Hand-over after the visit to a contractor group that runs its own compact excavators, about 6 t, on sorting, demolition and pipe work.

They want a hydraulic rotator to hang between boom and grab. It has to carry the grab, turn it without end both ways, and pass the two grab lines through. Their present units leak and tear hoses, and they pay for every repair. Their fitters have hand tools and a bench press, so wear parts should be stock items.

**Loads**
- 50 kN hanging and 34 kN sideways at the grab face. Rarely, when a load snags, the 34 kN acts 300 mm lower.
- Drivers also press down with up to 20 kN.

**Turning**
- 1,250 N m at 250 bar, and 30 rpm.
- The carrier gives 15 l/min, and its return line stands at up to 30 bar.

**Grab lines**
- 350 bar, with nothing tighter than the 10 mm hoses.
- The boom has four hoses and no fifth for leakage.

**Fits**
- Boom: ten M12 screws and two 13 mm pins on a 144 mm circle, with a 90 mm centring spigot.
- Grab: four M16 screws on a 140 mm square, put in from above through the rotator.
- All hose ports M18 x 1.5 to ISO 9974-1. The grab's hoses leave sideways, front and back.

**Room**
- No more than 200 mm from boom face to grab face, and 260 mm across.
- Under 45 kg, for two people to lift.

It works in mud, dust and rain, and gets washed down.

With the dealers' orders we should plan for 400 a year. To sell at about €2,200 it must cost us no more than €1,100 to make. We are a small-batch machining shop, and our grinders do only round and flat work.

## Design

The rotator is three things in one body: a slow motor, a load bearing and a two-line rotary joint. The room is 260 mm across and 200 mm high, and four M16 screws pass right through it.

**A motor between the grab screws**

A small motor with a gear comes first to mind. At 250 bar, 80 cm³ a turn gives 318 N m, so it needs about 4:1. A 15-tooth pinion of module 4 is 60 mm across. Its internal gear is then 240 mm on the pitch circle and about 270 mm with a rim, which is over the limit.

A direct drive needs about 350 cm³ a turn. Radial pistons would have to fit between the oil distributor, at radius 49, and the grab screws' holes, whose inner edges lie at radius 90. That is 41 mm. A 28 mm piston, half a 22 mm ball and a 12.5 mm stroke take 51.5 mm before there is any cam wall.

So I lay the pistons parallel to the axis. Fourteen of 21 mm stand on a 140 mm circle and push balls up against a face cam with six lobes: 14 x 3.46 cm² x 1.25 cm x 6 = 364 cm³. At 250 bar that is 1,447 N m without loss, and 30 rpm takes 10.9 l/min. The cam stands still on the shaft under the boom. The cylinders turn with the drum and the grab.

The cam is 16MnCr5, case-hardened. Its track is a groove of radius 11.5 over balls of radius 11. We cannot grind such a track, and sending each cam out would eat into the €1,100, so it is milled before hardening and polished after. It keeps whatever the quench moves. The groove allows a ball 0.2 mm off its middle, and the first hardened cams must be measured against that. A hexagon 88.2 mm across flats holds it on the shaft. Six flats and six lobes give the right timing in every position.

The distributor is a hardened sleeve between shaft and drum, with 0.025 mm of play in the ground bore of the cylinder block. Side load moves the shaft by more than that, so the sleeve must not be fixed to it. It floats on three seals with 0.17 mm a side, and a 4 mm pin times it.

**Getting the grab oil through**

Two ring channels and three seals stacked on the shaft would add about 40 mm: 179.5 + 40 is over 200. I put the joint inside the shaft instead. A 40 mm bronze stem stands on the base and reaches up into the shaft's bore. The bore alone centres it. Two short tubes with O-rings join it to the base, so it can float, and a hardened dowel turns it.

Every drilling that the grab's oil flows through is 10 mm or more. A ring channel 11 mm wide and 4 mm deep, fed both ways round, gives 88 mm² against the hose's 78.5.

There is no leakage hose, so two check valves let the case's oil into whichever motor line has the lower pressure. The case therefore stands at up to 30 bar, and a relief valve holds it to 50. Two shock valves open the motor lines into the case at 270 bar.

**What hangs on the shaft**

The payload is not the whole load. Case pressure on the 100 mm neck adds 3 MPa x 7,854 mm² = 23.6 kN, and one transfer tube at 350 bar adds 6.2 kN. That puts 80 kN on the shaft, and 95 kN if the case reaches 50 bar.

The bearing also takes the pistons' thrust. On average seven are under pressure: 7 x 346 mm² x 22 MPa = 53 kN. With the 80 kN above that is 133 kN. A stock roller thrust bearing, K 81124, is rated at about 160 kN. Under full load all the time that gives (160 / 133)^(10/3) = 1.85 million turns, or about 1,000 hours at 30 rpm. It runs between the cam's ground back and a bought washer in the top ring.

From the cam the load goes into a ring nut on an M88 x 2 thread, whose root on the shaft is rolled after tempering. A split ring in a groove would be cheaper, but it would cut into the 7.75 mm wall outside the grab lines, where the shaft bends. The nut keeps its thread proud of the shaft. Two pins in the cam lock it.

Side load goes to two stock composite bushes, 100 and 85 mm, set 94.5 mm apart. With 34 kN at the grab face the lower one takes 34 x 125 / 94.5 = 45 kN. With the same load 300 mm lower it takes 34 x 425 / 94.5 = 153 kN, or 128 MPa on its 14.1 mm of contact. The down-push goes to a bronze washer under the shaft's head: 20 kN on about 5,500 mm² is under 4 MPa.

**Three rings for the drum**

A solid steel body of this outline weighs about 51.5 kg, and its bores take away only about six. That is still over the limit of 45. The block and the base are therefore sand-cast ductile iron. It is lighter and cheaper than bar of this size, and the base gets its two pockets from the mould.

The top ring stays steel. Its deck is 18 mm thick and thins to 15 over the bearing seat's undercut. With 3 mm less I estimate 430 MPa there, which is too little margin for a hanging load even in tempered 42CrMo4, at about 500. As it is, the deck sees 430 x (12 / 15)² = 275 MPa. Ductile iron yields at about 300, so the ring is 42CrMo4, turned from bar.

The shaft is 30CrNiMo8, with hardened and ground journals. The pistons are hardened, ground and phosphated. Oil led under each ball takes most of the thrust off its seat.

A lip seal closes the neck. Grease from a nipple in the top ring crosses the bronze washer and leaves past that lip, so it pushes dirt outward.

**Assembly and repair**

The shaft stands on its head and takes top ring, shim, bearing, cam, nut and valve sleeve in turn. The shim sets 0.1 mm of end play. The block comes with its pistons held in by a snap ring, and the base follows with the stem. Four M12 screws hold each joint.

For a repair the grab comes off, four screws come out and the base is pulled off its two spring pins, which gives access to the stem's seals. Four more screws and two more pins hold the block with its pistons. There are no cables, only the boom's four hoses and the grab's two.

**Check against the note**

- Height 179.5 mm and diameter 230 mm: met without the brake, whose height is still to be worked out.
- Mass about 42.4 kg: met without the brake. Whether that stays within 2.6 kg, housing included, is still to be shown.
- Boom, grab and port fits: met. Ten M12 threads and two 13 mm pins lie on 144 mm round a 90 mm recess, four 17.5 mm holes on a 140 mm square, and all six ports are M18 x 1.5.
- Endless turning both ways: met; there is no stop, and the grab's oil crosses in ring channels.
- 10 mm grab passages: met.
- 1,250 N m: to be tested with no pressure in the return line, and missed with 30 bar there, which takes off 12%. With a friction of 0.04 in the ball seats I expect 1,245 to 1,285 on average over a turn. With 0.08 it falls short, at 1,140 to 1,180. With 30 bar about 1,100 are left at 0.04, and 1,000 at 0.08. To cure the worse takes 364 x 1,250 / 1,000 = 455 cm³, which after 3 l/min of leakage turns at only 12 / 0.455 = 26 rpm. Which can the contractors spare, torque or speed?
- 30 rpm on 15 l/min: to be tested. It leaves 4 l/min for leakage, which I put at about 3 at full pressure; a loose sleeve could leak more.
- 50 kN hanging: to be tested. The first turns of the shaft's thread have little fatigue margin when every load acts at once. If it breaks, the load falls. That is why its root is rolled, and its fatigue has still to be worked out anew.
- 34 kN at the grab face: to be tested. The lower bush sees only 38 MPa, but the shaft's thread takes this load together with the hanging one.
- 34 kN at 300 mm lower: to be tested, and for rare snags only. The roots of the thread's relief and the top seal groove take the most. At the groove 153 kN x 37 mm = 5.7 kN m on a section modulus of 39,000 mm³ is 145 MPa, and I put the sharp root at four times that, 580. 42CrMo4 would yield there, at about 500 in this size; 30CrNiMo8 has about 700. A longer lever would overload the bushes.
- 20 kN of down-push: met, at under 4 MPa on the bronze washer, where greased bronze takes 20 or more.
- 250 and 350 bar: to be tested on every unit.
- No fifth hose: met in work, as long as the return line stays under 50 bar. Above that the relief valve spills. Missed at rest: with both motor lines shut, seepage from the union or warming oil opens the valve too, and spills into the shaft's recess. Once a brake holds the drum, the carrier's valve must open a motor line to the tank at rest. Can the contractors' valves do that?
- Mud and wash-down: to be tested.
- Repair by their fitters: partly missed. Bearing, balls and seals are stock items, and the bushes are stock ones cut to length. Cam, pistons, valve sleeve, stem and bronze washer wear too, and come only from us. The ring nut needs a pegged tube, and the case is refilled under vacuum through the boom face, so the rotator must come off the boom. Will the contractors take these five parts from our shelf, with tube and vacuum pump supplied?
- €1,100 at 400 a year: not costed. The direct drive, the iron castings, the milled track and the stock bearings serve it, but part prices and machine hours have yet to be added up.

One weakness lies outside the note. There is no brake, and trapped oil holds the grab. At full torque a leakage of 3 l/min lets it creep at 3 / 0.364 = 8 rpm. I left out a brake to save height, but a pipe turning by itself can crush a helper. A spring-applied disc brake must hold the drum; I have to work out one for the 20 mm and 2.6 kg left.

The model that follows doesn't have the brake; brake, thread fatigue, cost and the questions on torque, spilt oil and repair hold up its release.

design.py (build123d, millimetres) builds the pieces and their assembly, and ends with product, the parts list, where each made piece names the folder of its shop programs. Its other words: bodies: what moves as one, the first standing still; joins: how the copies of a body hold; joints: a tree, each at 0 in the pose drawn; flexible: thin and springy; followers: pushed along until they touch; springs: their two ends; order: each copy with the way it comes from, and how far; show: about six seconds of the product at work; stands: false if it is held, hung or bolted down; mounted: what a wall, door or bench holds; slack: loose by nature, but captive; part_of: the larger machine; carries: the load of its use; yearly: how many are made in a year; spec: the ratings, loads, sizes and flows of such a product; drives: what moves each axis; tools: tool points with their payload; tolerances: datums, sizes and fits that matter, by piece. Part 1 of 2:

FILE: design.py
"""Compact hydraulic grab rotator, 50 kN: a six-lobe axial piston motor, a load bearing and a two-channel rotary union."""

import math
from collections import namedtuple

from build123d import *


FRONT = 270  # angles run anticlockwise from +x
EDGE, BREAK = 1.0, 0.5  # chamfers on outer edges, and on holes and pilots
LEAD_R, LEAD_L = 0.5, 1.4  # 20 degree lead-in for seals
PILOT_PLAY, RUN_PLAY, END_PLAY = 0.06, 0.04, 0.1
BUSH_PRESS = 0.08

# Drum
DRUM_D = 230
BASE_H, BLOCK_H, TOP_H = 37.5, 55, 40.5
BLOCK_Z = BASE_H
TOP_Z = BLOCK_Z + BLOCK_H
DRUM_H = TOP_Z + TOP_H
GRAB_SQUARE, GRAB_HOLE_D, GRAB_SINK_D = 140, 17.5, 26  # grab face: four M16 on a 140 square
GRAB_SINK = 17  # depth
BOLT_R = GRAB_SQUARE / math.sqrt(2)
GRAB_ANGLES = (45, 135, 225, 315)
TOP_SCREW_ANGLES = (0, 90, 180, 270)
BASE_SCREW_ANGLES = (22.5, 112.5, 202.5, 292.5)
RING_PIN_ANGLES, GRAB_PIN_ANGLES = (67.5, 247.5), (0, 180)
SCREW_D, SCREW_CORE_D, SCREW_HOLE_D, SCREW_SINK_D, SCREW_SINK = 12, 10.2, 13.5, 19, 13.5
SCREW_L, RING_THREAD, RING_DRILL = 45, 25, 30
TOP_SCREW_SINK = SCREW_SINK + TOP_H - BASE_H  # the same screws serve both joints
PIN_D, PIN_BORE, PIN_L, PIN_DEPTH = 13, 8, 30, 15  # ISO 8752
RING_PIN_ROOM = 16
CORD, GLAND_DEPTH, GLAND_W = 2.5, 2, 3.15  # O-rings on the pilots
SEAL_DEPTH, SEAL_W = 3.75, 3.15  # grooves of the slipper seals

# Hose ports: M18 x 1.5, ISO 9974-1
PORT_D, PORT_PITCH, PORT_THREAD, PORT_DRILL, SPOT_D = 18, 1.5, 14.5, 17, 30
PORT_CORE_D = PORT_D - PORT_PITCH
PASSAGE_D = 10

# Motor: 14 x 3.46 cm2 x 1.25 cm x 6 lobes = 364 cm3 a turn
PISTONS, LOBES, STROKE, TRACK_R = 14, 6, 12.5, 70
CYLINDER_D, GUIDE_D, BALL_D = 21, 25, 22
CREST_EASE = 0.1  # a second harmonic widens the crests of the balls' path to R36: 8.7 kN a ball at 250 bar press with 3.0 GPa at most
PISTON_ANGLES = [k * 360 / PISTONS for k in range(PISTONS)]
TIMING_Z, TIMING_PORT_D, TIMING_SLANT = 52.5, 6, 60

# Cam ring, from its back
CAM_Z = 101
CAM_T, RIB_W, VALLEY_T, RIB_FILLET = 15, 19, 12.5, 0.8
CAM_STEP = 7  # the plate with the hexagon stands this far up in the hub, which leaves room for the keeper inside the rib
CAM_SEAT = CAM_STEP - CAM_T
GROOVE_R, GROOVE_DEPTH = 11.5, 3.5  # the contact stays inside the groove with a ball 0.2 off its middle
CAM_D = 2 * TRACK_R + RIB_W
CAM_HUB_D, CAM_HUB_H = 119.8, 17  # centres the cam on the journal, guides the roller cage, and keeps the race from dishing
HEX_AF, HEX_FILLET, HEX_PLAY, HEX_ROOT = 88.2, 12.5, 0.1, 0.5  # passes over the keeper's thread
BALL_MID = -(VALLEY_T + BALL_D / 2 + STROKE / 2)
CAM_H = VALLEY_T + STROKE + GROOVE_DEPTH

# Keeper, from its back: the ring nut that carries the cam and the hanging load
KEEPER_D, KEEPER_H, THREAD_D, THREAD_PITCH, SINK_SLOPE = 110, 15.5, 88, 2, 30  # M88 x 2, DIN 13
KEEPER_Z = CAM_Z + CAM_SEAT - KEEPER_H
NOTCHES, NOTCH_W, NOTCH_DEPTH, NOTCH_CORNER = 4, 8, 5, 3
LOCK_R, LOCK_PIN_D, LOCK_PIN_BORE, LOCK_PIN_L, LOCK_PIN_DEPTH = 53.5, 6, 3.6, 24, 8  # ISO 8752
LOCK_ANGLES = [(k + 0.5) * 360 / LOBES for k in range(LOBES)]  # two opposite holes of the cam meet two notches every 30 degrees

# Piston, from the ball's centre
PISTON_L, PISTON_HEAD_L, PISTON_PLAY, PHOSPHATE_T = 28, 8, 0.05, 0.005  # the play is 0.04 once it is coated
SEAT_PLAY = 0.025  # gauged to 0.01 to 0.04 once it is coated: the ball beds on the pocket's rim, and the seat's mouth neither pinches nor seals it
SEAT_R = (BALL_D + SEAT_PLAY) / 2 + PHOSPHATE_T
OIL_POCKET_D, OIL_POCKET, OIL_POCKET_ROOT, OIL_HOLE_D = 16, 11.5, 0.5, 1.5  # oil in the pocket and the film round it carry 70% of the piston's thrust
SPRING_POCKET_D, SPRING_POCKET = 15.5, 14
RING_Z, RING_T, RING_W, RING_GAP, RING_GROOVE_D, RING_GROOVE_W = -23.2, 0.8, 1.5, 0.1, 19, 1.6
SPRING_D, SPRING_WIRE, SPRING_COILS, SPRING_FREE = 15, 1.5, 7.5, 44  # 38 to 73 N, against 5 of the ring's drag and 7 of suction

# Bearings
RACE_ID, RACE_OD, ROLLER_D, ROLLERS = 120, 155, 11, 28  # K 81124
HOUSING_WASHER_ID, RACE_T = 122, 7  # GS 81124
SHIM_D, SHIM_T = RACE_OD, 0.5  # picked from 0.3 to 0.8 at assembly, to set the end play
JOURNAL_D, LOWER_JOURNAL_D, BUSH_WALL, UPPER_BUSH_L, LOWER_BUSH_L = 100, 85, 2.5, 11, 15
WASHER_ID, WASHER_OD, WASHER_T = 120, 148, 2.5
WASHER_SLOTS, WASHER_SLOT_W, WASHER_SLOT_R = 12, 3, 69.5
WASHER_PIN_D, WASHER_PIN_L, WASHER_PIN_DEPTH, WASHER_PIN_ANGLES, WASHER_PIN_HOLE_D = 4, 6, 4.5, (0, 180), 4.3
WASHER_R = (WASHER_ID + WASHER_OD) / 4

# Valve sleeve, from its middle seal. It floats on its seals, so that the bushes alone take side load
SLEEVE_Z, SLEEVE_FOOT, SLEEVE_TOP = 54, -15.5, 23
VALVE_D, VALVE_PLAY, SLEEVE_BORE = 98, 0.025, 85.3
SLEEVE_PITCH, GALLERY_W, GALLERY_D = 12, 4, 80
SLEEVE_SEALS, GALLERIES = (-SLEEVE_PITCH, 0, SLEEVE_PITCH), (-SLEEVE_PITCH / 2, SLEEVE_PITCH / 2)
SLEEVE_HOLE_D, SLEEVE_RELIEF, SLEEVE_RELIEF_W, SLEEVE_RAMP = 5, 0.4, 5.4, 0.8  # the seals pass the holes without touching them
SLEEVE_MOUTH_D, SLEEVE_LEAD_Z, SLEEVE_LEAD_L = 87, 14.5, 2.3
SLOT_ARC, SLOT_DEPTH, SLOT_CUTTER_D, SLOT_REACH, SLOT_L = 22, 2, 16, 3, 12  # a port has 0.4 of lap on each side between two slots
SLOT_R = VALVE_D / 2 - SLOT_DEPTH + SLOT_CUTTER_D / 2
SLOT_SWEEP = SLOT_ARC - 2 * math.degrees(math.acos((SLOT_R ** 2 + (VALVE_D ** 2 - SLOT_CUTTER_D ** 2) / 4) / (SLOT_R * VALVE_D)))
KEY_ANGLE, KEY_Z, KEY_D, KEY_L, KEY_DEPTH = 60, 19.5, 4, 8, 5
KEYWAY_W, KEYWAY_R, KEYWAY_L, KEYWAY_CORNER = 4.1, 46.5, 6, 1.6

# Base, from the grab face
OUTLET_Z, OUTLET_R = 19, 113.8
OUTLET_ANGLES = (FRONT, FRONT - 180)  # grab close; grab open
MARK_D, MARK_R, MARK_TURN = 22, 114.2, -15
HUB_FLOOR_Z, WELL_D, STEM_Z = 25.5, 106, 21.5
OUTLET_WAY_D, OUTLET_WAY_Z, RISER_Z = 10.5, 16.4, 9.5
POCKET_R, RIB_HALF, POCKET_DEPTH, POCKET_CORNER, POCKET_FILLET, POCKET_DRAFT = 84, 25, 14, 10, 4, 3

# Cylinder block, from its lower joint face
SPIGOT_D, HUB_L, HUB_GLAND_Z, NOSE_D, NOSE_L = 172, 11, -8.6, 104, 15.5
CYLINDER_TOP, GUIDE_FLOOR, CYLINDER_FLOOR = 34, 19, -4.5
BORING_STOCK, CYLINDER_RUN_OUT, GUIDE_LEAD, VENT_D = 0.5, 1.5, 0.3, 5
VALVE_FLOOR, VALVE_RELIEF, VALVE_RELIEF_W, BUSH_LIP_D = 0.5, 0.4, 1.1, 87
LOWER_BUSH_Z = VALVE_FLOOR - LOWER_BUSH_L
TIMING_PORT_L = 22
RETAINER_ID, RETAINER_GROOVE_D, RETAINER_GROOVE_W = 162.6, 175, 2.15  # its bore clears the balls and overlaps the pistons' heads
RETAINER_T, RETAINER_PLAY, RETAINER_GAP, RETAINER_ANGLE, RETAINER_CLEAR = 2, 0.1, 12, 90, 0.6
RETAINER_Z = CAM_Z + BALL_MID + STROKE / 2 + RETAINER_CLEAR - BLOCK_Z
BLOCK_DRAIN_D, BLOCK_DRAIN_R, BLOCK_DRAIN_ANGLE, LEAK_D = 5, 56, 90, 3

# Top ring, from its joint face
COLLAR_D, COLLAR_FLAT_D, COLLAR_RIM, COLLAR_H = 165, 160.5, 0.4, 1.5
COLLAR_TOP = TOP_H + COLLAR_H
NECK_H, DIRT_SEAL_D = 7, 160
DECK_D, DECK = 150, TOP_H + NECK_H - END_PLAY - WASHER_T
NIPPLE_ANGLE, NIPPLE_Z, NIPPLE_SINK_D, NIPPLE_R = FRONT - 67.5, 25, 20, 102.5
NIPPLE_D, NIPPLE_PITCH, NIPPLE_THREAD, NIPPLE_DRILL = 8, 1, 7, 10  # DIN 71412
GREASE_D, GREASE_R, GREASE_Z = 4.5, 58.5, 38.5
SPIGOT_L, SPIGOT_GLAND_Z, CHAMBER_D = 8, -5.6, 161
CEILING = CAM_Z + ROLLER_D + RACE_T + SHIM_T - TOP_Z
RACE_SEAT_D, RACE_SEAT, UNDERCUT_R, UNDERCUT_RAMP = 155.4, 7, 2, 45  # a round undercut eases the corner that carries the whole hanging load
UNDERCUT_REACH = UNDERCUT_R / math.tan(math.radians(UNDERCUT_RAMP / 2))
UNDERCUT_L = UNDERCUT_REACH * math.tan(math.radians(UNDERCUT_RAMP))
NECK_BORE, NECK_HUB_D, CROWN, SHAFT_SEAL_Z = 100.4, 112, 46.8, 42

# Union stem, from its foot. The shaft's bore alone centres it; it floats on the base on two transfer tubes
STEM_BORE, STEM_PLAY, STEM_L, STEM_END_PLAY = 40, 0.06, 66.5, 0.5
PAD_D, PAD_H = 20, 1.5  # bears the tubes' thrust on the end of the shaft's bore
STEM_SEALS, STEM_CHANNELS = (20, 41, 62), (30.5, 51.5)
CHANNEL_D, CHANNEL_W, CROSS_D, STEM_WAY_R = 32, 11, 10.5, 9
DOWEL_AT, DOWEL_D, DOWEL_L, DOWEL_PLAY = (14, 0), 8, 18, 0.5  # takes the seals' drag, and keeps the two channels from being swapped
DOWEL_IN_BASE, DOWEL_PRESS = 12, 0.01  # ISO 8734, m6
DOWEL_ROOM = DOWEL_L - DOWEL_IN_BASE + EDGE
TUBE_D, TUBE_L, TUBE_PLAY, TUBE_LAND, TUBE_WAIST_D = 15, 21, 0.08, 1, 14
TUBE_IN_BASE, TUBE_IN_STEM = 6.5, 15
TUBE_RING_ID, TUBE_CORD, TUBE_GLAND, TUBE_GLAND_W = 12.5, 1.5, 1.2, 2
BACKUP_T, BACKUP_CUT, BACKUP_SCARF = 1, 0.1, 30
TUBE_GROOVE_W = TUBE_GLAND_W + BACKUP_T
TUBE_GROOVES = (TUBE_LAND, TUBE_L - TUBE_LAND - TUBE_GROOVE_W)
TUBE_BACKUPS = (TUBE_LAND + TUBE_GLAND_W, TUBE_GROOVES[1])  # each on the case's side of its O-ring
TUBE_RINGS = (TUBE_LAND + TUBE_GLAND_W / 2, TUBE_L - TUBE_LAND - TUBE_GLAND_W / 2)

# Head shaft, from its lower end
SHAFT_Z, HEAD_D, HEAD_H = 22.5, 172, 39.5
BOOM_Z = DRUM_H + NECK_H + HEAD_H
SHAFT_L = BOOM_Z - SHAFT_Z
HEAD_Z = SHAFT_L - HEAD_H
BOOM_PCD, BOOM_SCREWS = 144, 10
BOOM_ANGLES = [FRONT + k * 360 / BOOM_SCREWS for k in range(BOOM_SCREWS)]
BOOM_THREAD, BOOM_DRILL = 17, 20
HEAD_PIN_ANGLES = (0, 180)
RECESS_D, RECESS = 90, 5
RECESS_Z = SHAFT_L - RECESS
PORT_Z = SHAFT_L - 20
MOTOR_TURN, MOTOR_FLAT, GRAB_TURN, GRAB_FLAT, GRAB_SIDE, SPOT = 15, 84.5, 45, 83, 7, 0.5
BACK_FLAT_ANGLE, BACK_FLAT = 36, 80.5
FLATS = [(FRONT + s * turn, r) for s in (-1, 1) for turn, r in ((MOTOR_TURN, MOTOR_FLAT), (GRAB_TURN, GRAB_FLAT))] + [(BACK_FLAT_ANGLE, BACK_FLAT)]
CAP_D, CAP_L, CAP_SINK_D, CAP_SPACING = 14, 5, 15.5, 21
CAP_GRIP, PLUG_BITE = 0.4, 0.08  # how much a cap and a set expander are wider than their seats
FRONT_CAP_FLOOR, FRONT_CAP_SINK = 80, 84
SIDE_CAP_SIDE, SIDE_CAP_Z, SIDE_CAP_FLOOR, SIDE_CAP_SINK = -14, SHAFT_L - 29.5, 76, 81
GAUGE_D, GAUGE_SUNK, GAUGE_THREAD, GAUGE_DRILL = 8, 5.5, 16, 18  # M8 x 1, from the middle of the cap
CENTRE_HOLE_D, CENTRE_HOLE = 5, 6
LIFT_X, LIFT_D, LIFT_CORE_D, LIFT_THREAD, LIFT_DRILL = 33, 6, 5, 8, 11  # threads
MOTOR_TOPS, TOP_PLUG_L, TOP_PLUG_SUNK = ((0, -30), (10, -23)), 8.5, 1.5
FILL_AT, FILL_SINK_D, FILL_SINK = (13.5, -8.5), 12, 2
SMALL_PLUG_D, SMALL_PITCH, SMALL_PLUG_L, SMALL_THREAD = 10, 1, 8, 10  # M10 x 1
HEX_L = 12
HEX_Z = CAM_Z + CAM_STEP - HEX_L - SHAFT_Z
SHOULDER_Z = CAM_Z + CAM_STEP + END_PLAY - SHAFT_Z
HEX_D, NECK_LEAD, NECK_FILLET, GROOVE_ROOT = 95.5, 2.5, 1.5, 0.5
RELIEF_D, RELIEF_R, THREAD_SLOPE = 85, 2, 45  # the thread's relief lies inside the cam
THREAD_RAMP = (THREAD_D - RELIEF_D) / 2 / math.tan(math.radians(THREAD_SLOPE))
RELIEF_Z = HEX_Z - RELIEF_R * (1 + math.tan(math.radians(THREAD_SLOPE / 2)))
THREAD_FROM, THREAD_TO = KEEPER_Z + BREAK - SHAFT_Z, RELIEF_Z - THREAD_RAMP
SLEEVE_LEVEL = SLEEVE_Z - SHAFT_Z
UNION_DEPTH = STEM_Z + STEM_L + PAD_H + STEM_END_PLAY - SHAFT_Z
UNION_RELIEF, UNION_POCKET_D, UNION_POCKET_R = 64.5, 30, 14
UNION_LEVELS = [STEM_Z + z - SHAFT_Z for z in STEM_CHANNELS]
WAY_R, MOTOR_WAY_D = 30, 8  # lengthwise bores
GRAB_WAY_R, GRAB_WAY_D = 29.5, 10.5  # midway between the union's bore and the seal grooves
MOTOR_WAY_ANGLES, GRAB_WAY_ANGLES, SHOCK_ANGLES, DRAIN_ANGLE = (FRONT, FRONT + 26), (FRONT - 75, FRONT + 75), (45, 135), 90
MOTOR_WAY_UP, MOTOR_WAY_DOWN, GRAB_WAY_UP, SHOCK_WAY_UP, DRAIN_UP = 79.5, 81, 125, 41, 79
MOTOR_LINK_D, FEED_D, GAUGE_WAY_D, DRAIN_D, DRAIN_R = 7.5, 6, 6, 4, 15
END_PLUG_D, END_PITCH, END_PLUG_L, END_THREAD, END_DRILL = 14, 1.5, 10, 13, 17.5  # M14 x 1.5
END_CORE_D = END_PLUG_D - END_PITCH

Drilling = namedtuple("Drilling", "start end d")


def around(r, angle, z=0.0, side=0.0):
    """A point r out at that angle, moved anticlockwise by side."""
    return Vector(r, side, z).rotate(Axis.Z, angle)


def facing(r, angle, z, side=0.0):
    """A place on the circumference whose z looks outward."""
    return Location(Plane(around(r, angle, z, side), x_dir=around(0, angle, side=1), z_dir=around(1, angle)))


def circle_of(r, angles, z, down=False):
    """Places on a bolt circle, on a face that looks up or down."""
    return [Location(around(r, angle, z), (180 * down, 0, 0)) for angle in angles]


def half_section(*outline):
    """Half the section of a turned piece, from (radius, height) corners; a third number rounds that corner."""
    with BuildSketch(Plane.XZ) as sketch:
        with BuildLine():
            Polyline(*[corner[:2] for corner in outline], close=True)
        make_face()
        for r, z, radius in (corner for corner in outline if len(corner) == 3):
            fillet(sketch.vertices().sort_by_distance((r, z))[0], radius)
    return sketch.sketch


def groove(r, floor, z, width, *root):
    """The corners of a groove from z upward; a further number rounds its roots."""
    return [(r, z), (floor, z, *root), (floor, z + width, *root), (r, z + width)]


def point_of(d):
    """Length of a 118 degree drill point."""
    return d / 2 / math.tan(math.radians(59))


class Bore(BasePartObject):
    """A stepped hole into the face at each location: (diameter, depth) steps, a chamfer at its mouth, and a drill point or flat floor."""

    def __init__(self, *steps, sink=BREAK, point=True, above=0.0, slope=45):
        r = steps[0][0] / 2
        outline = [(0, above), (r + sink, above)] + [(r + sink, 0)] * bool(sink and above) + [(r, -sink / math.tan(math.radians(slope)))] * bool(sink)
        for (d, depth), (next_d, _) in zip(steps, (*steps[1:], (0, 0))):
            outline += [(d / 2, -depth), (next_d / 2, -depth - point_of(d) * (point and not next_d))]
        with BuildPart() as cutter:
            revolve(half_section(*outline), Axis.Z)
        super().__init__(cutter.part, mode=Mode.SUBTRACT)


def mouth_of(way):
    """The start of a drilling, with z looking out of it."""
    return Location(Plane(way.start, z_dir=way.start - way.end))


def drill_ways(ways):
    """Oil ways, each from its start to its end."""
    for way in ways:
        with Locations(mouth_of(way)):
            Bore((way.d, (way.end - way.start).length), sink=0)


def ball_height(angle):
    """A ball's centre from the cam's back; a crest lies at 0 degrees, so that each corner of the hexagon has one beside it."""
    phase = math.radians(LOBES * angle)
    return BALL_MID - STROKE / 2 * (math.cos(phase) + CREST_EASE * (1 - math.cos(2 * phase)))


def track_plane(angle):
    """Square to the balls' path: x outward, y into the cam."""
    phase = math.radians(LOBES * angle)
    slope = STROKE / 2 * LOBES * (math.sin(phase) - 2 * CREST_EASE * math.sin(2 * phase)) / TRACK_R
    return Plane(around(TRACK_R, angle, ball_height(angle)), x_dir=around(1, angle), z_dir=-around(0, angle, slope, 1))


def spring_length(angle):
    return CAM_Z + ball_height(angle) - PISTON_L + SPRING_POCKET - BLOCK_Z - CYLINDER_FLOOR


def slot_angles(line):
    """The six timing slots of a motor line: line 0 feeds the rising flanks and turns the drum anticlockwise."""
    return [(k + (0.25, 0.75)[line]) * 360 / LOBES for k in range(LOBES)]


def slot_span(line):
    """Each slot lies over its own gallery, which balances the sleeve's wall, and reaches past the ports' level."""
    return (SLOT_REACH - SLOT_L, SLOT_REACH) if line == 0 else (-SLOT_REACH, SLOT_L - SLOT_REACH)


def head_ports():
    """(spot face radius, angle, side): motor left and right, grab close, grab open."""
    return [(MOTOR_FLAT - SPOT, FRONT + s * MOTOR_TURN, 0) for s in (-1, 1)] + [(GRAB_FLAT - SPOT, FRONT + s * GRAB_TURN, s * GRAB_SIDE) for s in (-1, 1)]


def head_caps():
    """(floor radius, counterbore radius, angle, height, side): the two at the front, then the two at the sides."""
    return ([(FRONT_CAP_FLOOR, FRONT_CAP_SINK, FRONT, PORT_Z + s * CAP_SPACING / 2, 0) for s in (-1, 1)]
            + [(SIDE_CAP_FLOOR, SIDE_CAP_SINK, FRONT + s * GRAB_TURN, SIDE_CAP_Z, s * SIDE_CAP_SIDE) for s in (-1, 1)])


def grab_tops():
    return [around(GRAB_WAY_R, angle, GRAB_WAY_UP - GRAB_WAY_D / 4) for angle in GRAB_WAY_ANGLES]


def gauge_ways():
    """From under three caps to a motor line and both grab lines; the upper front seat is blind, as a boom thread lies behind it."""
    front, _, *sides = [around(floor + CAP_L / 2, angle, z, side) for floor, _, angle, z, side in head_caps()]
    return [Drilling(front, Vector(*MOTOR_TOPS[0], front.Z), GAUGE_WAY_D),
            *[Drilling(seat, top + (seat - top).normalized() * GAUGE_WAY_D / 2, GAUGE_WAY_D) for seat, top in zip(sides, grab_tops())]]


def shaft_ways():
    """The drillings that join ports, lengthwise bores, galleries, valves, gauge plugs and the case."""
    mouths = [around(r - PORT_THREAD / 2, angle, PORT_Z, side) for r, angle, side in head_ports()]
    return [
        *[Drilling(around(GRAB_WAY_R, angle), around(GRAB_WAY_R, angle, END_DRILL), END_CORE_D) for angle in GRAB_WAY_ANGLES],
        *[Drilling(around(GRAB_WAY_R, angle, END_DRILL), around(GRAB_WAY_R, angle, GRAB_WAY_UP), GRAB_WAY_D) for angle in GRAB_WAY_ANGLES],
        *[Drilling(around(WAY_R, angle), around(WAY_R, angle, SHOCK_WAY_UP), END_CORE_D) for angle in SHOCK_ANGLES],
        *[Drilling(around(WAY_R, angle), around(WAY_R, angle, MOTOR_WAY_UP), MOTOR_WAY_D) for angle in MOTOR_WAY_ANGLES],
        Drilling(around(WAY_R, DRAIN_ANGLE), around(WAY_R, DRAIN_ANGLE, DRAIN_UP), MOTOR_WAY_D),
        *[Drilling(Vector(x, y, RECESS_Z), Vector(x, y, RECESS_Z - MOTOR_WAY_DOWN), MOTOR_WAY_D) for x, y in MOTOR_TOPS],
        *[Drilling(mouth, Vector(x, y, PORT_Z), MOTOR_LINK_D) for mouth, (x, y) in zip(mouths, MOTOR_TOPS)],
        *[Drilling(mouth, top, PASSAGE_D) for mouth, top in zip(mouths[2:], grab_tops())],
        *[Drilling(around(LOWER_JOURNAL_D / 2, angle, SLEEVE_LEVEL + z), around(WAY_R, angle, SLEEVE_LEVEL + z), FEED_D)
          for angles in (MOTOR_WAY_ANGLES, SHOCK_ANGLES) for angle, z in zip(angles, GALLERIES)],
        Drilling(around(HEX_AF / 2 + EDGE, DRAIN_ANGLE, DRAIN_UP), around(DRAIN_R, DRAIN_ANGLE, DRAIN_UP), DRAIN_D),
        Drilling(around(DRAIN_R, DRAIN_ANGLE, UNION_DEPTH), around(DRAIN_R, DRAIN_ANGLE, DRAIN_UP + EDGE), DRAIN_D),
        *gauge_ways(),
    ]


def timing_ports():
    """From the block's bore down to the foot of each cylinder."""
    ways = []
    for angle in PISTON_ANGLES:
        mouth = around(VALVE_D / 2, angle, TIMING_Z - BLOCK_Z)
        way = around(math.cos(math.radians(TIMING_SLANT)), angle, -math.sin(math.radians(TIMING_SLANT)))
        ways.append(Drilling(mouth - way * TIMING_PORT_D, mouth + way * TIMING_PORT_L, TIMING_PORT_D))
    return ways


def block_drains():
    """From the cam's room and from under the valve sleeve, between two cylinders, down to the check valves' room."""
    across = BLOCK_DRAIN_ANGLE + 180
    return [Drilling(around(BLOCK_DRAIN_R, BLOCK_DRAIN_ANGLE, CYLINDER_TOP), around(BLOCK_DRAIN_R, BLOCK_DRAIN_ANGLE, -HUB_L), BLOCK_DRAIN_D),
            Drilling(around(VALVE_D / 2 - LEAK_D, across, VALVE_FLOOR + LEAK_D - BREAK), around(BLOCK_DRAIN_R + LEAK_D, across, -HUB_L - LEAK_D / 2), LEAK_D)]


def sleeve_ways():
    """From each timing slot into its gallery."""
    return [Drilling(around(VALVE_D / 2, angle, z), around(SLEEVE_BORE / 2 - EDGE, angle, z), SLEEVE_HOLE_D) for line, z in enumerate(GALLERIES) for angle in slot_angles(line)]


def base_ways():
    """From each outlet to its transfer tube."""
    return [Drilling(around(OUTLET_R - PORT_THREAD, angle, OUTLET_WAY_Z), around(STEM_WAY_R, angle, RISER_Z), OUTLET_WAY_D) for angle in OUTLET_ANGLES]


def stem_ways():
    """From each ring channel into its lengthwise bore."""
    return [Drilling(around(STEM_BORE / 2, angle, z), around(STEM_WAY_R, angle, z), CROSS_D) for angle, z in zip(OUTLET_ANGLES, STEM_CHANNELS)]


def grease_ways():
    """From the nipple to the channel inside the thrust washer, so that the grease crosses its face before it leaves by the dirt seal."""
    corner = around(GREASE_R, NIPPLE_ANGLE, GREASE_Z)
    return [Drilling(around(GREASE_R, NIPPLE_ANGLE, DECK), corner - Vector(0, 0, EDGE), GREASE_D),
            Drilling(around(NIPPLE_R - NIPPLE_THREAD, NIPPLE_ANGLE, NIPPLE_Z + EDGE), corner, GREASE_D - BREAK)]


def base_pocket():
    """One of the two cast pockets under the base."""
    with BuildPart() as pocket:
        with BuildSketch() as outline:
            Circle(POCKET_R)
            split(bisect_by=Plane.YZ.offset(RIB_HALF))
            fillet(outline.vertices(), POCKET_CORNER)
        extrude(amount=POCKET_DEPTH, taper=POCKET_DRAFT)
        fillet(pocket.edges().group_by(Axis.Z)[-1], POCKET_FILLET)
    return pocket.part


def cam_lobe():
    """The room that the balls and pistons sweep from one crest to the next."""
    steps, land = 30, BALL_D / 2 - GROOVE_DEPTH
    with BuildPart() as lobe:
        for k in range(steps + 1):
            with BuildSketch(track_plane(k / steps * 360 / LOBES)):
                with BuildLine():
                    half, wide = math.sqrt(GROOVE_R ** 2 - (GROOVE_R - GROOVE_DEPTH) ** 2), RIB_W / 2 + EDGE
                    Polyline((half, land), (wide, land), (wide, -STROKE / 2), (-wide, -STROKE / 2), (-wide, land), (-half, land))
                    ThreePointArc((-half, land), (0, BALL_D / 2), (half, land))
                make_face()
        loft()
    return lobe.part


def hexagon_flats():
    """What the cutter takes from round the shaft's hexagon, with a radius under the shoulder."""
    with BuildPart() as flats:
        with BuildSketch(Plane.XY.offset(RELIEF_Z)):
            Circle(JOURNAL_D)
            RegularPolygon((HEX_AF - HEX_PLAY) / 2, LOBES, major_radius=False, mode=Mode.SUBTRACT)
        extrude(amount=SHOULDER_Z - RELIEF_Z)
        fillet(flats.faces().sort_by(Axis.Z)[-1].inner_wires()[0].edges(), HEX_ROOT)
    return flats.part


def sleeve_grooves():
    """The shaft's three seal grooves and two galleries under the valve sleeve, as (lower flank, width, floor radius)."""
    return sorted([(SLEEVE_LEVEL + z - SEAL_W / 2, SEAL_W, SLEEVE_BORE / 2 - SEAL_DEPTH) for z in SLEEVE_SEALS]
                  + [(SLEEVE_LEVEL + z - GALLERY_W / 2, GALLERY_W, GALLERY_D / 2) for z in GALLERIES])


def make_head_shaft():
    head, land, neck, bore = HEAD_D / 2, (LOWER_JOURNAL_D - RUN_PLAY) / 2, (JOURNAL_D - RUN_PLAY) / 2, STEM_BORE / 2
    crest, apex = THREAD_D / 2, RELIEF_D / 2 - (HEX_Z - RELIEF_Z) * math.tan(math.radians(THREAD_SLOPE))
    reliefs = [p for z in reversed(UNION_LEVELS) for p in (
        (bore, z + PASSAGE_D / 2 + LEAD_L + BREAK), (bore + LEAD_R, z + PASSAGE_D / 2 + BREAK),
        (bore + LEAD_R, z - PASSAGE_D / 2 - BREAK), (bore, z - PASSAGE_D / 2 - LEAD_L - BREAK))]
    hexagon = hexagon_flats()
    with BuildPart() as shaft:
        revolve(half_section(
            (bore + 2 * LEAD_R, 0), (land - LEAD_R, 0), (land, LEAD_L),
            *[p for z, width, r in sleeve_grooves() for p in groove(land, r, z, width, GROOVE_ROOT)],
            (land, THREAD_FROM - THREAD_RAMP), (crest, THREAD_FROM), (crest, THREAD_TO), (apex, HEX_Z, RELIEF_R),
            (HEX_D / 2 - BREAK, HEX_Z), (HEX_D / 2, HEX_Z + BREAK), (HEX_D / 2, SHOULDER_Z), (neck - EDGE, SHOULDER_Z), (neck, SHOULDER_Z + NECK_LEAD),
            (neck, HEAD_Z, NECK_FILLET), (head - EDGE, HEAD_Z), (head, HEAD_Z + EDGE), (head, SHAFT_L - EDGE), (head - EDGE, SHAFT_L),
            (RECESS_D / 2 + EDGE, SHAFT_L), (RECESS_D / 2, SHAFT_L - EDGE), (RECESS_D / 2, RECESS_Z), (0, RECESS_Z),
            (0, UNION_DEPTH), (bore + LEAD_R, UNION_DEPTH), (bore + LEAD_R, UNION_RELIEF + LEAD_L), (bore, UNION_RELIEF), *reliefs, (bore, 2 * LEAD_L)), Axis.Z)

        # Flats for the ports and the type plate
        with Locations(*[facing(r, angle, SHAFT_L - HEAD_H / 2) for angle, r in FLATS]):
            Box(HEAD_D / 2, HEAD_H + 2 * EDGE, HEAD_D / 2 - BACK_FLAT, align=(Align.CENTER, Align.CENTER, Align.MIN), mode=Mode.SUBTRACT)

        # Hexagon that holds the cam
        add(hexagon, mode=Mode.SUBTRACT)

        # Seat of the pin that times the valve sleeve
        with Locations(facing(land, KEY_ANGLE, SLEEVE_LEVEL + KEY_Z)):
            Bore((KEY_D, KEY_DEPTH), (KEY_D - 0.2, KEY_DEPTH + EDGE), sink=0)

        # Pockets from the union's bore into the grab lines
        with Locations(*[around(UNION_POCKET_R, angle, z) for angle, z in zip(GRAB_WAY_ANGLES, UNION_LEVELS)]):
            Cylinder(UNION_POCKET_D / 2, PASSAGE_D, mode=Mode.SUBTRACT)

        # Boom face
        with Locations(*circle_of(BOOM_PCD / 2, BOOM_ANGLES, SHAFT_L)):
            Bore((SCREW_D, BOOM_THREAD), (SCREW_CORE_D, BOOM_DRILL), sink=0.2)
        with Locations(*circle_of(BOOM_PCD / 2, HEAD_PIN_ANGLES, SHAFT_L)):
            Bore((PIN_D, PIN_DEPTH))
        with Locations((0, 0, RECESS_Z)):
            Bore((CENTRE_HOLE_D, CENTRE_HOLE))
            with Locations((LIFT_X, 0), (-LIFT_X, 0)):
                Bore((LIFT_D, LIFT_THREAD), (LIFT_CORE_D, LIFT_DRILL))
            with Locations(*MOTOR_TOPS):
                Bore((MOTOR_WAY_D, TOP_PLUG_L), point=False)
            with Locations(FILL_AT):
                Bore((FILL_SINK_D, FILL_SINK), (SMALL_PLUG_D, FILL_SINK + SMALL_THREAD), (SMALL_PLUG_D - SMALL_PITCH, RECESS_Z - UNION_DEPTH), point=False)

        # Hose ports and cap seats
        with Locations(*[facing(r, angle, PORT_Z, side) for r, angle, side in head_ports()]):
            Cylinder(SPOT_D / 2, 2 * SPOT, align=(Align.CENTER, Align.CENTER, Align.MIN), mode=Mode.SUBTRACT)
            Bore((PORT_D, PORT_THREAD), (PORT_CORE_D, PORT_DRILL), sink=0.2, point=False)
        for floor_r, sink_r, angle, z, side in head_caps():
            with Locations(facing(head, angle, z, side)):
                Bore((CAP_SINK_D, head - sink_r), (CAP_D, head - floor_r), sink=0, point=False, above=EDGE)

        # Oil ways, with threads for gauge plugs, end plugs, shock valves and check valves
        with Locations(*map(mouth_of, gauge_ways())):
            Bore((GAUGE_D, GAUGE_THREAD), (GAUGE_D - SMALL_PITCH, GAUGE_DRILL), sink=0)
        with Locations(*circle_of(GRAB_WAY_R, GRAB_WAY_ANGLES, 0, down=True), *circle_of(WAY_R, SHOCK_ANGLES, 0, down=True)):
            Bore((END_PLUG_D, END_THREAD), sink=0.2, point=False)
        with Locations(*circle_of(WAY_R, MOTOR_WAY_ANGLES, 0, down=True)):
            Bore((SMALL_PLUG_D, SMALL_THREAD), (SMALL_PLUG_D - SMALL_PITCH, END_THREAD), sink=0.2)
        drill_ways(shaft_ways())
    return shaft.part


def make_top_ring():
    outer, spigot, neck, bush = DRUM_D / 2, (SPIGOT_D - PILOT_PLAY) / 2, NECK_BORE / 2, JOURNAL_D / 2 + BUSH_WALL
    with BuildPart() as ring:
        revolve(half_section(
            (CHAMBER_D / 2, -SPIGOT_L), (spigot - BREAK, -SPIGOT_L), (spigot, BREAK - SPIGOT_L),
            *groove(spigot, SPIGOT_D / 2 - GLAND_DEPTH, SPIGOT_GLAND_Z, GLAND_W), (spigot, 0),
            (outer - EDGE, 0), (outer, EDGE), (outer, TOP_H - EDGE), (outer - EDGE, TOP_H),
            (COLLAR_D / 2, TOP_H), (COLLAR_D / 2, TOP_H + COLLAR_RIM), (COLLAR_FLAT_D / 2, COLLAR_TOP),
            (DECK_D / 2, COLLAR_TOP), (DECK_D / 2, DECK - BREAK), (DECK_D / 2 - BREAK, DECK),
            (NECK_HUB_D / 2, DECK), (NECK_HUB_D / 2, CROWN), (neck + BREAK, CROWN), (neck, CROWN - BREAK),
            *groove(neck, JOURNAL_D / 2 + SEAL_DEPTH, SHAFT_SEAL_Z, SEAL_W)[::-1],
            (neck, CEILING + UPPER_BUSH_L), (bush, CEILING + UPPER_BUSH_L), (bush, CEILING + BREAK), (bush + BREAK, CEILING),
            (RACE_SEAT_D / 2 + UNDERCUT_REACH, CEILING, UNDERCUT_R), (RACE_SEAT_D / 2, CEILING - UNDERCUT_L),
            (RACE_SEAT_D / 2, CEILING - RACE_SEAT), (CHAMBER_D / 2, CEILING - RACE_SEAT - 2 * EDGE)), Axis.Z)
        with Locations(*circle_of(BOLT_R, GRAB_ANGLES, TOP_H)):
            Bore((GRAB_SINK_D, GRAB_SINK), (GRAB_HOLE_D, TOP_H), sink=0, point=False)
        with Locations(*circle_of(BOLT_R, TOP_SCREW_ANGLES, TOP_H)):
            Bore((SCREW_SINK_D, TOP_SCREW_SINK), (SCREW_HOLE_D, TOP_H), point=False)
        with Locations(*circle_of(BOLT_R, RING_PIN_ANGLES, 0, down=True)):
            Bore((PIN_D, RING_PIN_ROOM))
        with Locations(*circle_of(WASHER_R, WASHER_PIN_ANGLES, DECK)):
            Bore((WASHER_PIN_D, WASHER_PIN_DEPTH), (WASHER_PIN_D - 0.2, WASHER_PIN_DEPTH + EDGE), sink=0.2)
        with Locations(facing(NIPPLE_R, NIPPLE_ANGLE, NIPPLE_Z)):
            Cylinder(NIPPLE_SINK_D / 2, outer - BOLT_R, align=(Align.CENTER, Align.CENTER, Align.MIN), mode=Mode.SUBTRACT)
            Bore((NIPPLE_D, NIPPLE_THREAD), (NIPPLE_D - NIPPLE_PITCH, NIPPLE_DRILL), sink=0)
        drill_ways(grease_ways())
    return ring.part


def make_cylinder_block():
    outer, hub, nose, recess = DRUM_D / 2, (SPIGOT_D - PILOT_PLAY) / 2, NOSE_D / 2, SPIGOT_D / 2
    bore, bush, lip, depth = VALVE_D / 2, LOWER_JOURNAL_D / 2 + BUSH_WALL, BUSH_LIP_D / 2, GUIDE_FLOOR - CYLINDER_FLOOR
    with BuildPart() as block:
        revolve(half_section(
            (lip, -NOSE_L), (nose - BREAK, -NOSE_L), (nose, BREAK - NOSE_L), (nose, -HUB_L), (hub - BREAK, -HUB_L), (hub, BREAK - HUB_L),
            *groove(hub, recess - GLAND_DEPTH, HUB_GLAND_Z, GLAND_W), (hub, 0),
            (outer - EDGE, 0), (outer, EDGE), (outer, BLOCK_H - EDGE), (outer - EDGE, BLOCK_H),
            (recess + LEAD_R, BLOCK_H), (recess, BLOCK_H - LEAD_L), *groove(recess, RETAINER_GROOVE_D / 2, RETAINER_Z, RETAINER_GROOVE_W)[::-1], (recess, CYLINDER_TOP),
            (bore + BREAK, CYLINDER_TOP), (bore, CYLINDER_TOP - BREAK), *groove(bore, bore + VALVE_RELIEF, VALVE_FLOOR, VALVE_RELIEF_W)[:0:-1],
            (bush + BREAK, VALVE_FLOOR), (bush, VALVE_FLOOR - BREAK), (bush, LOWER_BUSH_Z), (lip, LOWER_BUSH_Z)), Axis.Z)

        # Each piston's head takes its side force in a guide, which a notch vents; the cylinder lies under that
        with Locations(*circle_of(TRACK_R, PISTON_ANGLES, CYLINDER_TOP)):
            Bore((GUIDE_D, CYLINDER_TOP - GUIDE_FLOOR), sink=GUIDE_LEAD, point=False, slope=30)
        with Locations(*circle_of(TRACK_R - GUIDE_D / 2, PISTON_ANGLES, CYLINDER_TOP)):
            Bore((VENT_D, CYLINDER_TOP - GUIDE_FLOOR), sink=0, point=False)
        with Locations(*circle_of(TRACK_R, PISTON_ANGLES, GUIDE_FLOOR)):
            Bore((CYLINDER_D, depth - CYLINDER_RUN_OUT), (CYLINDER_D - BORING_STOCK, depth), point=False, slope=30)
        drill_ways(timing_ports() + block_drains())
        with Locations(*circle_of(BOLT_R, GRAB_ANGLES, BLOCK_H)):
            Bore((GRAB_HOLE_D, BLOCK_H), point=False)
        with Locations(*circle_of(BOLT_R, TOP_SCREW_ANGLES, BLOCK_H), *circle_of(BOLT_R, BASE_SCREW_ANGLES, 0, down=True)):
            Bore((SCREW_D, RING_THREAD), (SCREW_CORE_D, RING_DRILL))
        with Locations(*circle_of(BOLT_R, RING_PIN_ANGLES, BLOCK_H), *circle_of(BOLT_R, RING_PIN_ANGLES, 0, down=True)):
            Bore((PIN_D, PIN_DEPTH))
    return block.part

def make_base():
    outer, hub, well = DRUM_D / 2, SPIGOT_D / 2, WELL_D / 2
    pocket = base_pocket()
    with BuildPart() as base:
        revolve(half_section(
            (0, 0), (outer - EDGE, 0), (outer, EDGE), (outer, BASE_H - EDGE), (outer - EDGE, BASE_H),
            (hub + LEAD_R, BASE_H), (hub, BASE_H - LEAD_L), (hub, HUB_FLOOR_Z),
            (well + BREAK, HUB_FLOOR_Z), (well, HUB_FLOOR_Z - BREAK), (well, STEM_Z), (0, STEM_Z)), Axis.Z)
        with PolarLocations(0, 2):
            add(pocket, mode=Mode.SUBTRACT)
        with Locations(*circle_of(BOLT_R, GRAB_ANGLES, 0, down=True)):
            Bore((GRAB_HOLE_D, BASE_H), point=False)
        with Locations(*circle_of(BOLT_R, BASE_SCREW_ANGLES, 0, down=True)):
            Bore((SCREW_SINK_D, SCREW_SINK), (SCREW_HOLE_D, BASE_H), point=False)
        with Locations(*circle_of(BOLT_R, GRAB_PIN_ANGLES, 0, down=True)):
            Bore((PIN_D, PIN_DEPTH))
        with Locations(*circle_of(BOLT_R, RING_PIN_ANGLES, BASE_H)):
            Bore((PIN_D, RING_PIN_ROOM))
        with Locations((*DOWEL_AT, STEM_Z)):
            Bore((DOWEL_D, DOWEL_IN_BASE), (DOWEL_D - 0.2, DOWEL_IN_BASE + EDGE), sink=0.2)

        # Grab outlets, each with a spot for its stamp
        with Locations(*[facing(OUTLET_R, angle, OUTLET_Z) for angle in OUTLET_ANGLES]):
            Cylinder(SPOT_D / 2, 2 * EDGE, align=(Align.CENTER, Align.CENTER, Align.MIN), mode=Mode.SUBTRACT)
            Bore((PORT_D, PORT_THREAD), (PORT_CORE_D, PORT_DRILL), sink=0.2, point=False)
        with Locations(*[facing(MARK_R, angle + MARK_TURN, OUTLET_Z) for angle in OUTLET_ANGLES]):
            Cylinder(MARK_D / 2, 2 * EDGE, align=(Align.CENTER, Align.CENTER, Align.MIN), mode=Mode.SUBTRACT)
        with Locations(*circle_of(STEM_WAY_R, OUTLET_ANGLES, STEM_Z)):
            Bore((TUBE_D, TUBE_IN_BASE), (PASSAGE_D, STEM_Z - RISER_Z - EDGE), slope=30)
        drill_ways(base_ways())
    return base.part


def make_cam_ring():
    outer, rib, hub, pilot = CAM_D / 2, TRACK_R - RIB_W / 2, CAM_HUB_D / 2, JOURNAL_D / 2
    lobe = cam_lobe()
    with BuildPart() as cam:
        revolve(half_section(
            (0, CAM_STEP), (pilot, CAM_STEP, HEX_ROOT), (pilot, CAM_HUB_H - BREAK), (pilot + BREAK, CAM_HUB_H), (hub - BREAK, CAM_HUB_H), (hub, CAM_HUB_H - BREAK), (hub, 0, RIB_FILLET),
            (outer - BREAK, 0), (outer, -BREAK), (outer, -CAM_H - EDGE), (rib, -CAM_H - EDGE), (rib, CAM_SEAT, RIB_FILLET), (0, CAM_SEAT)), Axis.Z)
        with PolarLocations(0, LOBES):
            add(lobe, mode=Mode.SUBTRACT)
        with BuildSketch(Plane.XY.offset(CAM_STEP)) as hexagon:
            RegularPolygon(HEX_AF / 2, LOBES, major_radius=False)
            fillet(hexagon.vertices(), HEX_FILLET)
        extrude(amount=-CAM_T, mode=Mode.SUBTRACT)
        chamfer([edge for edge in cam.edges() if abs(edge.center().Z - CAM_STEP) < 0.01 and math.hypot(edge.center().X, edge.center().Y) < pilot - 2 * BREAK], BREAK)
        with Locations(*circle_of(LOCK_R, LOCK_ANGLES, CAM_SEAT, down=True)):
            Bore((LOCK_PIN_D, LOCK_PIN_DEPTH))
    return cam.part


def make_piston():
    """It is hardened, ground and phosphated. The ball is larger than the plunger, so that the oil under it takes most of the load off the seat."""
    head, plunger = (GUIDE_D - PISTON_PLAY) / 2, (CYLINDER_D - PISTON_PLAY) / 2
    with BuildPart() as piston:
        revolve(half_section(
            (0, -PISTON_L), (plunger - BREAK, -PISTON_L), (plunger, BREAK - PISTON_L), *groove(plunger, RING_GROOVE_D / 2, RING_Z - RING_GROOVE_W / 2, RING_GROOVE_W),
            (plunger, -PISTON_HEAD_L, 0.4), (head - BREAK, -PISTON_HEAD_L), (head, BREAK - PISTON_HEAD_L), (head, -BREAK), (head - BREAK, 0),
            (OIL_POCKET_D / 2, 0), (OIL_POCKET_D / 2, -OIL_POCKET, OIL_POCKET_ROOT), (0, -OIL_POCKET)), Axis.Z)
        Sphere(SEAT_R, mode=Mode.SUBTRACT)
        Bore((OIL_HOLE_D, PISTON_L), sink=0, point=False)
        with Locations(Location((0, 0, -PISTON_L), (180, 0, 0))):
            Bore((SPRING_POCKET_D, SPRING_POCKET), sink=0, point=False)
    return piston.part


def make_piston_retainer():
    """A snap ring that keeps the pistons in their cylinders against their springs while the cam is off; in work they stop short of it."""
    with BuildPart() as retainer:
        with BuildSketch():
            Circle((RETAINER_GROOVE_D - RETAINER_PLAY) / 2)
            Circle(RETAINER_ID / 2, mode=Mode.SUBTRACT)
            Rectangle(RETAINER_GROOVE_D, RETAINER_GAP, align=(Align.MIN, Align.CENTER), mode=Mode.SUBTRACT)
        extrude(amount=RETAINER_T)
    return retainer.part


def make_piston_spring(length):
    with BuildPart() as spring:
        with BuildSketch():
            Circle(SPRING_D / 2)
            Circle(SPRING_D / 2 - SPRING_WIRE, mode=Mode.SUBTRACT)
        extrude(amount=length)
    return spring.part


def make_valve_sleeve():
    """The distributor: twelve slots, fed in turn from the shaft's two galleries."""
    outer, bore, mouth, half = (VALVE_D - VALVE_PLAY) / 2, SLEEVE_BORE / 2, SLEEVE_MOUTH_D / 2, SLEEVE_RELIEF_W / 2
    reliefs = [p for z in reversed(GALLERIES) for p in (
        (bore, z + half + SLEEVE_RAMP), (bore + SLEEVE_RELIEF, z + half), (bore + SLEEVE_RELIEF, z - half), (bore, z - half - SLEEVE_RAMP))]
    with BuildPart() as sleeve:
        revolve(half_section(
            (bore, SLEEVE_FOOT), (outer - BREAK, SLEEVE_FOOT), (outer, SLEEVE_FOOT + BREAK), (outer, SLEEVE_TOP - BREAK), (outer - BREAK, SLEEVE_TOP),
            (mouth + BREAK, SLEEVE_TOP), (mouth, SLEEVE_TOP - BREAK), (mouth, SLEEVE_LEAD_Z + SLEEVE_LEAD_L), (bore, SLEEVE_LEAD_Z), *reliefs), Axis.Z)
        for line in (0, 1):
            with BuildSketch(Plane.XY.offset(slot_span(line)[0])):
                for angle in slot_angles(line):
                    SlotArc(CenterArc((0, 0), SLOT_R, angle - SLOT_SWEEP / 2, SLOT_SWEEP, mode=Mode.PRIVATE), SLOT_CUTTER_D)
            extrude(amount=SLOT_L, dir=(0, 0, 1), mode=Mode.SUBTRACT)
        with BuildSketch(Plane.XY.offset(SLEEVE_TOP)):
            RectangleRounded(KEYWAY_R, KEYWAY_W, KEYWAY_CORNER, rotation=KEY_ANGLE, align=(Align.MIN, Align.CENTER))
        extrude(amount=-KEYWAY_L, mode=Mode.SUBTRACT)
        drill_ways(sleeve_ways())
    return sleeve.part


def make_union_stem():
    r = (STEM_BORE - STEM_PLAY) / 2
    grooves = sorted([(z - SEAL_W / 2, SEAL_W, STEM_BORE / 2 - SEAL_DEPTH) for z in STEM_SEALS] + [(z - CHANNEL_W / 2, CHANNEL_W, CHANNEL_D / 2) for z in STEM_CHANNELS])
    with BuildPart() as stem:
        revolve(half_section(
            (0, 0), (r - BREAK, 0), (r, BREAK), *[p for z, width, floor in grooves for p in groove(r, floor, z, width)],
            (r, STEM_L - EDGE), (r - BREAK, STEM_L), (PAD_D / 2 + PAD_H, STEM_L), (PAD_D / 2, STEM_L + PAD_H), (0, STEM_L + PAD_H)), Axis.Z)
        for angle, z in zip(OUTLET_ANGLES, STEM_CHANNELS):
            with Locations(*circle_of(STEM_WAY_R, [angle], 0, down=True)):
                Bore((TUBE_D, TUBE_IN_STEM), (PASSAGE_D, z + PASSAGE_D / 4), slope=30)
        drill_ways(stem_ways())
        with Locations(Location((*DOWEL_AT, 0), (180, 0, 0))):
            Bore((DOWEL_D + DOWEL_PLAY, DOWEL_ROOM), sink=0.2)
    return stem.part


def make_transfer_tube():
    """Carries a grab line from the base into the stem. Its waist lets it tilt on its two O-rings, which have back-up rings for 350 bar."""
    r, bore, floor, nose = (TUBE_D - TUBE_PLAY) / 2, PASSAGE_D / 2, TUBE_D / 2 - TUBE_GLAND, 2 * TUBE_LAND + TUBE_GROOVE_W
    lower, upper = (groove(r, floor, z, TUBE_GROOVE_W) for z in TUBE_GROOVES)
    with BuildPart() as tube:
        revolve(half_section(
            (bore, 0), (r - BREAK, 0), (r, BREAK), *lower, *groove(r, TUBE_WAIST_D / 2, nose, TUBE_L - 2 * nose), *upper,
            (r, TUBE_L - BREAK), (r - BREAK, TUBE_L), (bore, TUBE_L)), Axis.Z)
    return tube.part


def make_keeper():
    """A ring nut under the cam. It is run home and eased back until two notches meet two of the cam's holes, where the lock pins go in."""
    bore, outer, sink = THREAD_D / 2, KEEPER_D / 2, BREAK * math.tan(math.radians(SINK_SLOPE))
    with BuildPart() as keeper:
        revolve(half_section(
            (bore + BREAK, 0), (outer - BREAK, 0), (outer, BREAK), (outer, KEEPER_H - BREAK), (outer - BREAK, KEEPER_H),
            (bore + BREAK, KEEPER_H), (bore, KEEPER_H - sink), (bore, sink)), Axis.Z)
        with BuildSketch():
            with PolarLocations(outer, NOTCHES):
                RectangleRounded(2 * NOTCH_DEPTH, NOTCH_W, NOTCH_CORNER)
        extrude(amount=KEEPER_H, mode=Mode.SUBTRACT)
    return keeper.part


def make_thrust_washer():
    """Its grease slots open to the bore."""
    with BuildPart() as washer:
        with BuildSketch():
            Circle(WASHER_OD / 2)
            Circle(WASHER_ID / 2, mode=Mode.SUBTRACT)
            with PolarLocations(WASHER_ID / 2, WASHER_SLOTS, 180 / WASHER_SLOTS):
                SlotCenterToCenter(2 * WASHER_SLOT_R - WASHER_ID, WASHER_SLOT_W, mode=Mode.SUBTRACT)
            with Locations(*circle_of(WASHER_R, WASHER_PIN_ANGLES, 0)):
                Circle(WASHER_PIN_HOLE_D / 2, mode=Mode.SUBTRACT)
        extrude(amount=WASHER_T)
    return washer.part


def make_ring(bore, outside, height):
    """A plain ring: the shim, the bearing washer and the bushes."""
    with BuildPart() as ring:
        with BuildSketch():
            Circle(outside / 2)
            Circle(bore / 2, mode=Mode.SUBTRACT)
        extrude(amount=height)
    return ring.part


def make_shim():
    return make_ring(HOUSING_WASHER_ID, SHIM_D, SHIM_T)


def make_piston_ring():
    with BuildPart() as ring:
        with BuildSketch():
            Circle(CYLINDER_D / 2)
            Circle(CYLINDER_D / 2 - RING_T, mode=Mode.SUBTRACT)
            Rectangle(CYLINDER_D, RING_GAP, align=(Align.MIN, Align.CENTER), mode=Mode.SUBTRACT)
        extrude(amount=RING_W)
    return ring.part


def make_roller_cage():
    low, high = ROLLER_D / 4, 3 * ROLLER_D / 4
    with BuildPart() as cage:
        revolve(half_section((RACE_ID / 2, low), (RACE_OD / 2, low), (RACE_OD / 2, high), (RACE_ID / 2, high)), Axis.Z)
        with Locations(*[facing((RACE_ID + RACE_OD) / 4, k * 360 / ROLLERS, ROLLER_D / 2) for k in range(ROLLERS)]):
            Cylinder(ROLLER_D / 2, ROLLER_D)
    return cage.part


def make_ball():
    with BuildPart() as ball:
        Sphere(BALL_D / 2)
    return ball.part


def make_o_ring(bore, cord):
    with BuildPart() as ring:
        Torus((bore + cord) / 2, cord / 2)
    return ring.part


def make_backup_ring():
    """Its scarf cut lets it open over the tube's end, and closes under pressure."""
    with BuildPart() as ring:
        with BuildSketch():
            Circle(TUBE_D / 2)
            Circle(TUBE_D / 2 - TUBE_GLAND, mode=Mode.SUBTRACT)
        extrude(amount=BACKUP_T)
        with Locations(Location((TUBE_D / 2, 0, BACKUP_T / 2), (BACKUP_SCARF, 0, 0))):
            Box(TUBE_D / 2, TUBE_D / 2, BACKUP_CUT, mode=Mode.SUBTRACT)
    return ring.part


def make_slipper_seal(running_d, way):
    """A slipper ring on its energiser, drawn free; way is 1 in a bore's groove and -1 in a shaft's."""
    face, back = running_d / 2 - way * 0.1, running_d / 2 + way * 1.12 * SEAL_DEPTH
    slipper, half = 0.4 * SEAL_DEPTH, SEAL_W / 2 - 0.1
    with BuildPart() as seal:
        revolve(half_section(
            (face, BREAK - half), (face + way * BREAK, -half), (face + way * slipper, -half), (back - way * slipper / 2, -0.7 * half), (back, -0.3 * half),
            (back, 0.3 * half), (back - way * slipper / 2, 0.7 * half), (face + way * slipper, half), (face + way * BREAK, half), (face, half - BREAK)), Axis.Z)
    return seal.part


def make_dirt_seal():
    """A V-profile seal whose lip runs under the head; its free bore is 3% under the top ring's deck, and it is drawn stretched"""
    inner, outer, high = DECK_D / 2 - 0.2, DIRT_SEAL_D / 2, NECK_H - COLLAR_H
    with BuildPart() as seal:
        revolve(half_section((inner, 0), (outer, 0), (outer, high - 2), (inner + 2, high - 2), (outer, high - 0.6), (outer, high + 0.2), (outer - 0.6, high + 0.2), (inner, high - 2)), Axis.Z)
    return seal.part


def make_cap_screw(d, length, head_d, key):
    with BuildPart() as screw:
        revolve(half_section((0, -length), (d / 2 - 0.6, -length), (d / 2, 0.6 - length), (d / 2, 0), (head_d / 2, 0), (head_d / 2, 0.9 * d), (head_d / 2 - 0.1 * d, d), (0, d)), Axis.Z)
        with BuildSketch(Plane.XY.offset(d)):
            RegularPolygon(key / 2, 6, major_radius=False)
        extrude(amount=-0.55 * d, mode=Mode.SUBTRACT)
    return screw.part


def make_dowel(d, length):
    with BuildPart() as dowel:
        Cylinder(d / 2, length, align=(Align.CENTER, Align.CENTER, Align.MIN))
        chamfer(dowel.edges().filter_by(GeomType.CIRCLE), d / 10)
    return dowel.part


def make_spring_pin(d, bore_d, length, taper, lead):
    r, bore = d / 2, bore_d / 2
    with BuildPart() as pin:
        revolve(half_section((bore, 0), (r - taper, 0), (r, lead), (r, length - lead), (r - taper, length), (bore, length)), Axis.Z)
        Box(BREAK, d, length, align=(Align.CENTER, Align.MIN, Align.MIN), mode=Mode.SUBTRACT)
    return pin.part


def make_plug(d, length):
    """A push-in cap with its gate mark, or a set expander with the stub of its mandrel."""
    r = d / 2
    with BuildPart() as plug:
        revolve(half_section((0, 0), (r - 0.3, 0), (r, 0.3), (r, length - 0.3), (r - 0.3, length), (2, length), (1.4, length + 0.6), (0, length + 0.6)), Axis.Z)
    return plug.part


def make_screw_plug(d, length, key, nose_d=0, nose_l=0):
    """A headless plug with a hexagon socket, or a valve cartridge with its spring's housing as a nose; z = 0 is its outer face."""
    r = d / 2
    nose = [(0, -length - nose_l), (nose_d / 2, -length - nose_l), (nose_d / 2, -length)] if nose_l else [(0, -length)]
    with BuildPart() as plug:
        revolve(half_section(*nose, (r - BREAK, -length), (r, BREAK - length), (r, -BREAK), (r - BREAK, 0), (0, 0)), Axis.Z)
        with BuildSketch():
            RegularPolygon(key / 2, 6, major_radius=False)
        extrude(amount=-length / 2, mode=Mode.SUBTRACT)
    return plug.part


def make_grease_nipple():
    with BuildPart() as nipple:
        revolve(half_section((0, -5.5), (NIPPLE_D / 2, -5.5), (NIPPLE_D / 2, 0), (2.9, 3), (2.2, 5.5), (3.25, 7), (3.25, 7.8), (2, 9.5), (0, 9.5)), Axis.Z)
        with BuildSketch():
            RegularPolygon(4.5, 6, major_radius=False)
        extrude(amount=3)
    return nipple.part


if __name__ == "__main__":
    on_shaft, on_block, on_top, on_stem, on_sleeve = (Location((0, 0, z)) for z in (SHAFT_Z, BLOCK_Z, TOP_Z, STEM_Z, SLEEVE_Z))
    balls = [Location(around(TRACK_R, angle, CAM_Z + ball_height(angle))) for angle in PISTON_ANGLES]
    spring_seats = circle_of(TRACK_R, PISTON_ANGLES, BLOCK_Z + CYLINDER_FLOOR)
    cap_seats = [on_shaft * facing(floor, angle, z, side) for floor, _, angle, z, side in head_caps()]
    piston, ball = make_piston(), make_ball()
    pin, lock_pin = make_spring_pin(PIN_D, PIN_BORE, PIN_L, 1.2, 2), make_spring_pin(LOCK_PIN_D, LOCK_PIN_BORE, LOCK_PIN_L, 0.3, 1.2)
    piston_ring, washer_pin = make_piston_ring(), make_dowel(WASHER_PIN_D, WASHER_PIN_L)
    short_spring, long_spring, low_spring, middle_spring = (make_piston_spring(spring_length(angle)) for angle in PISTON_ANGLES[:4])
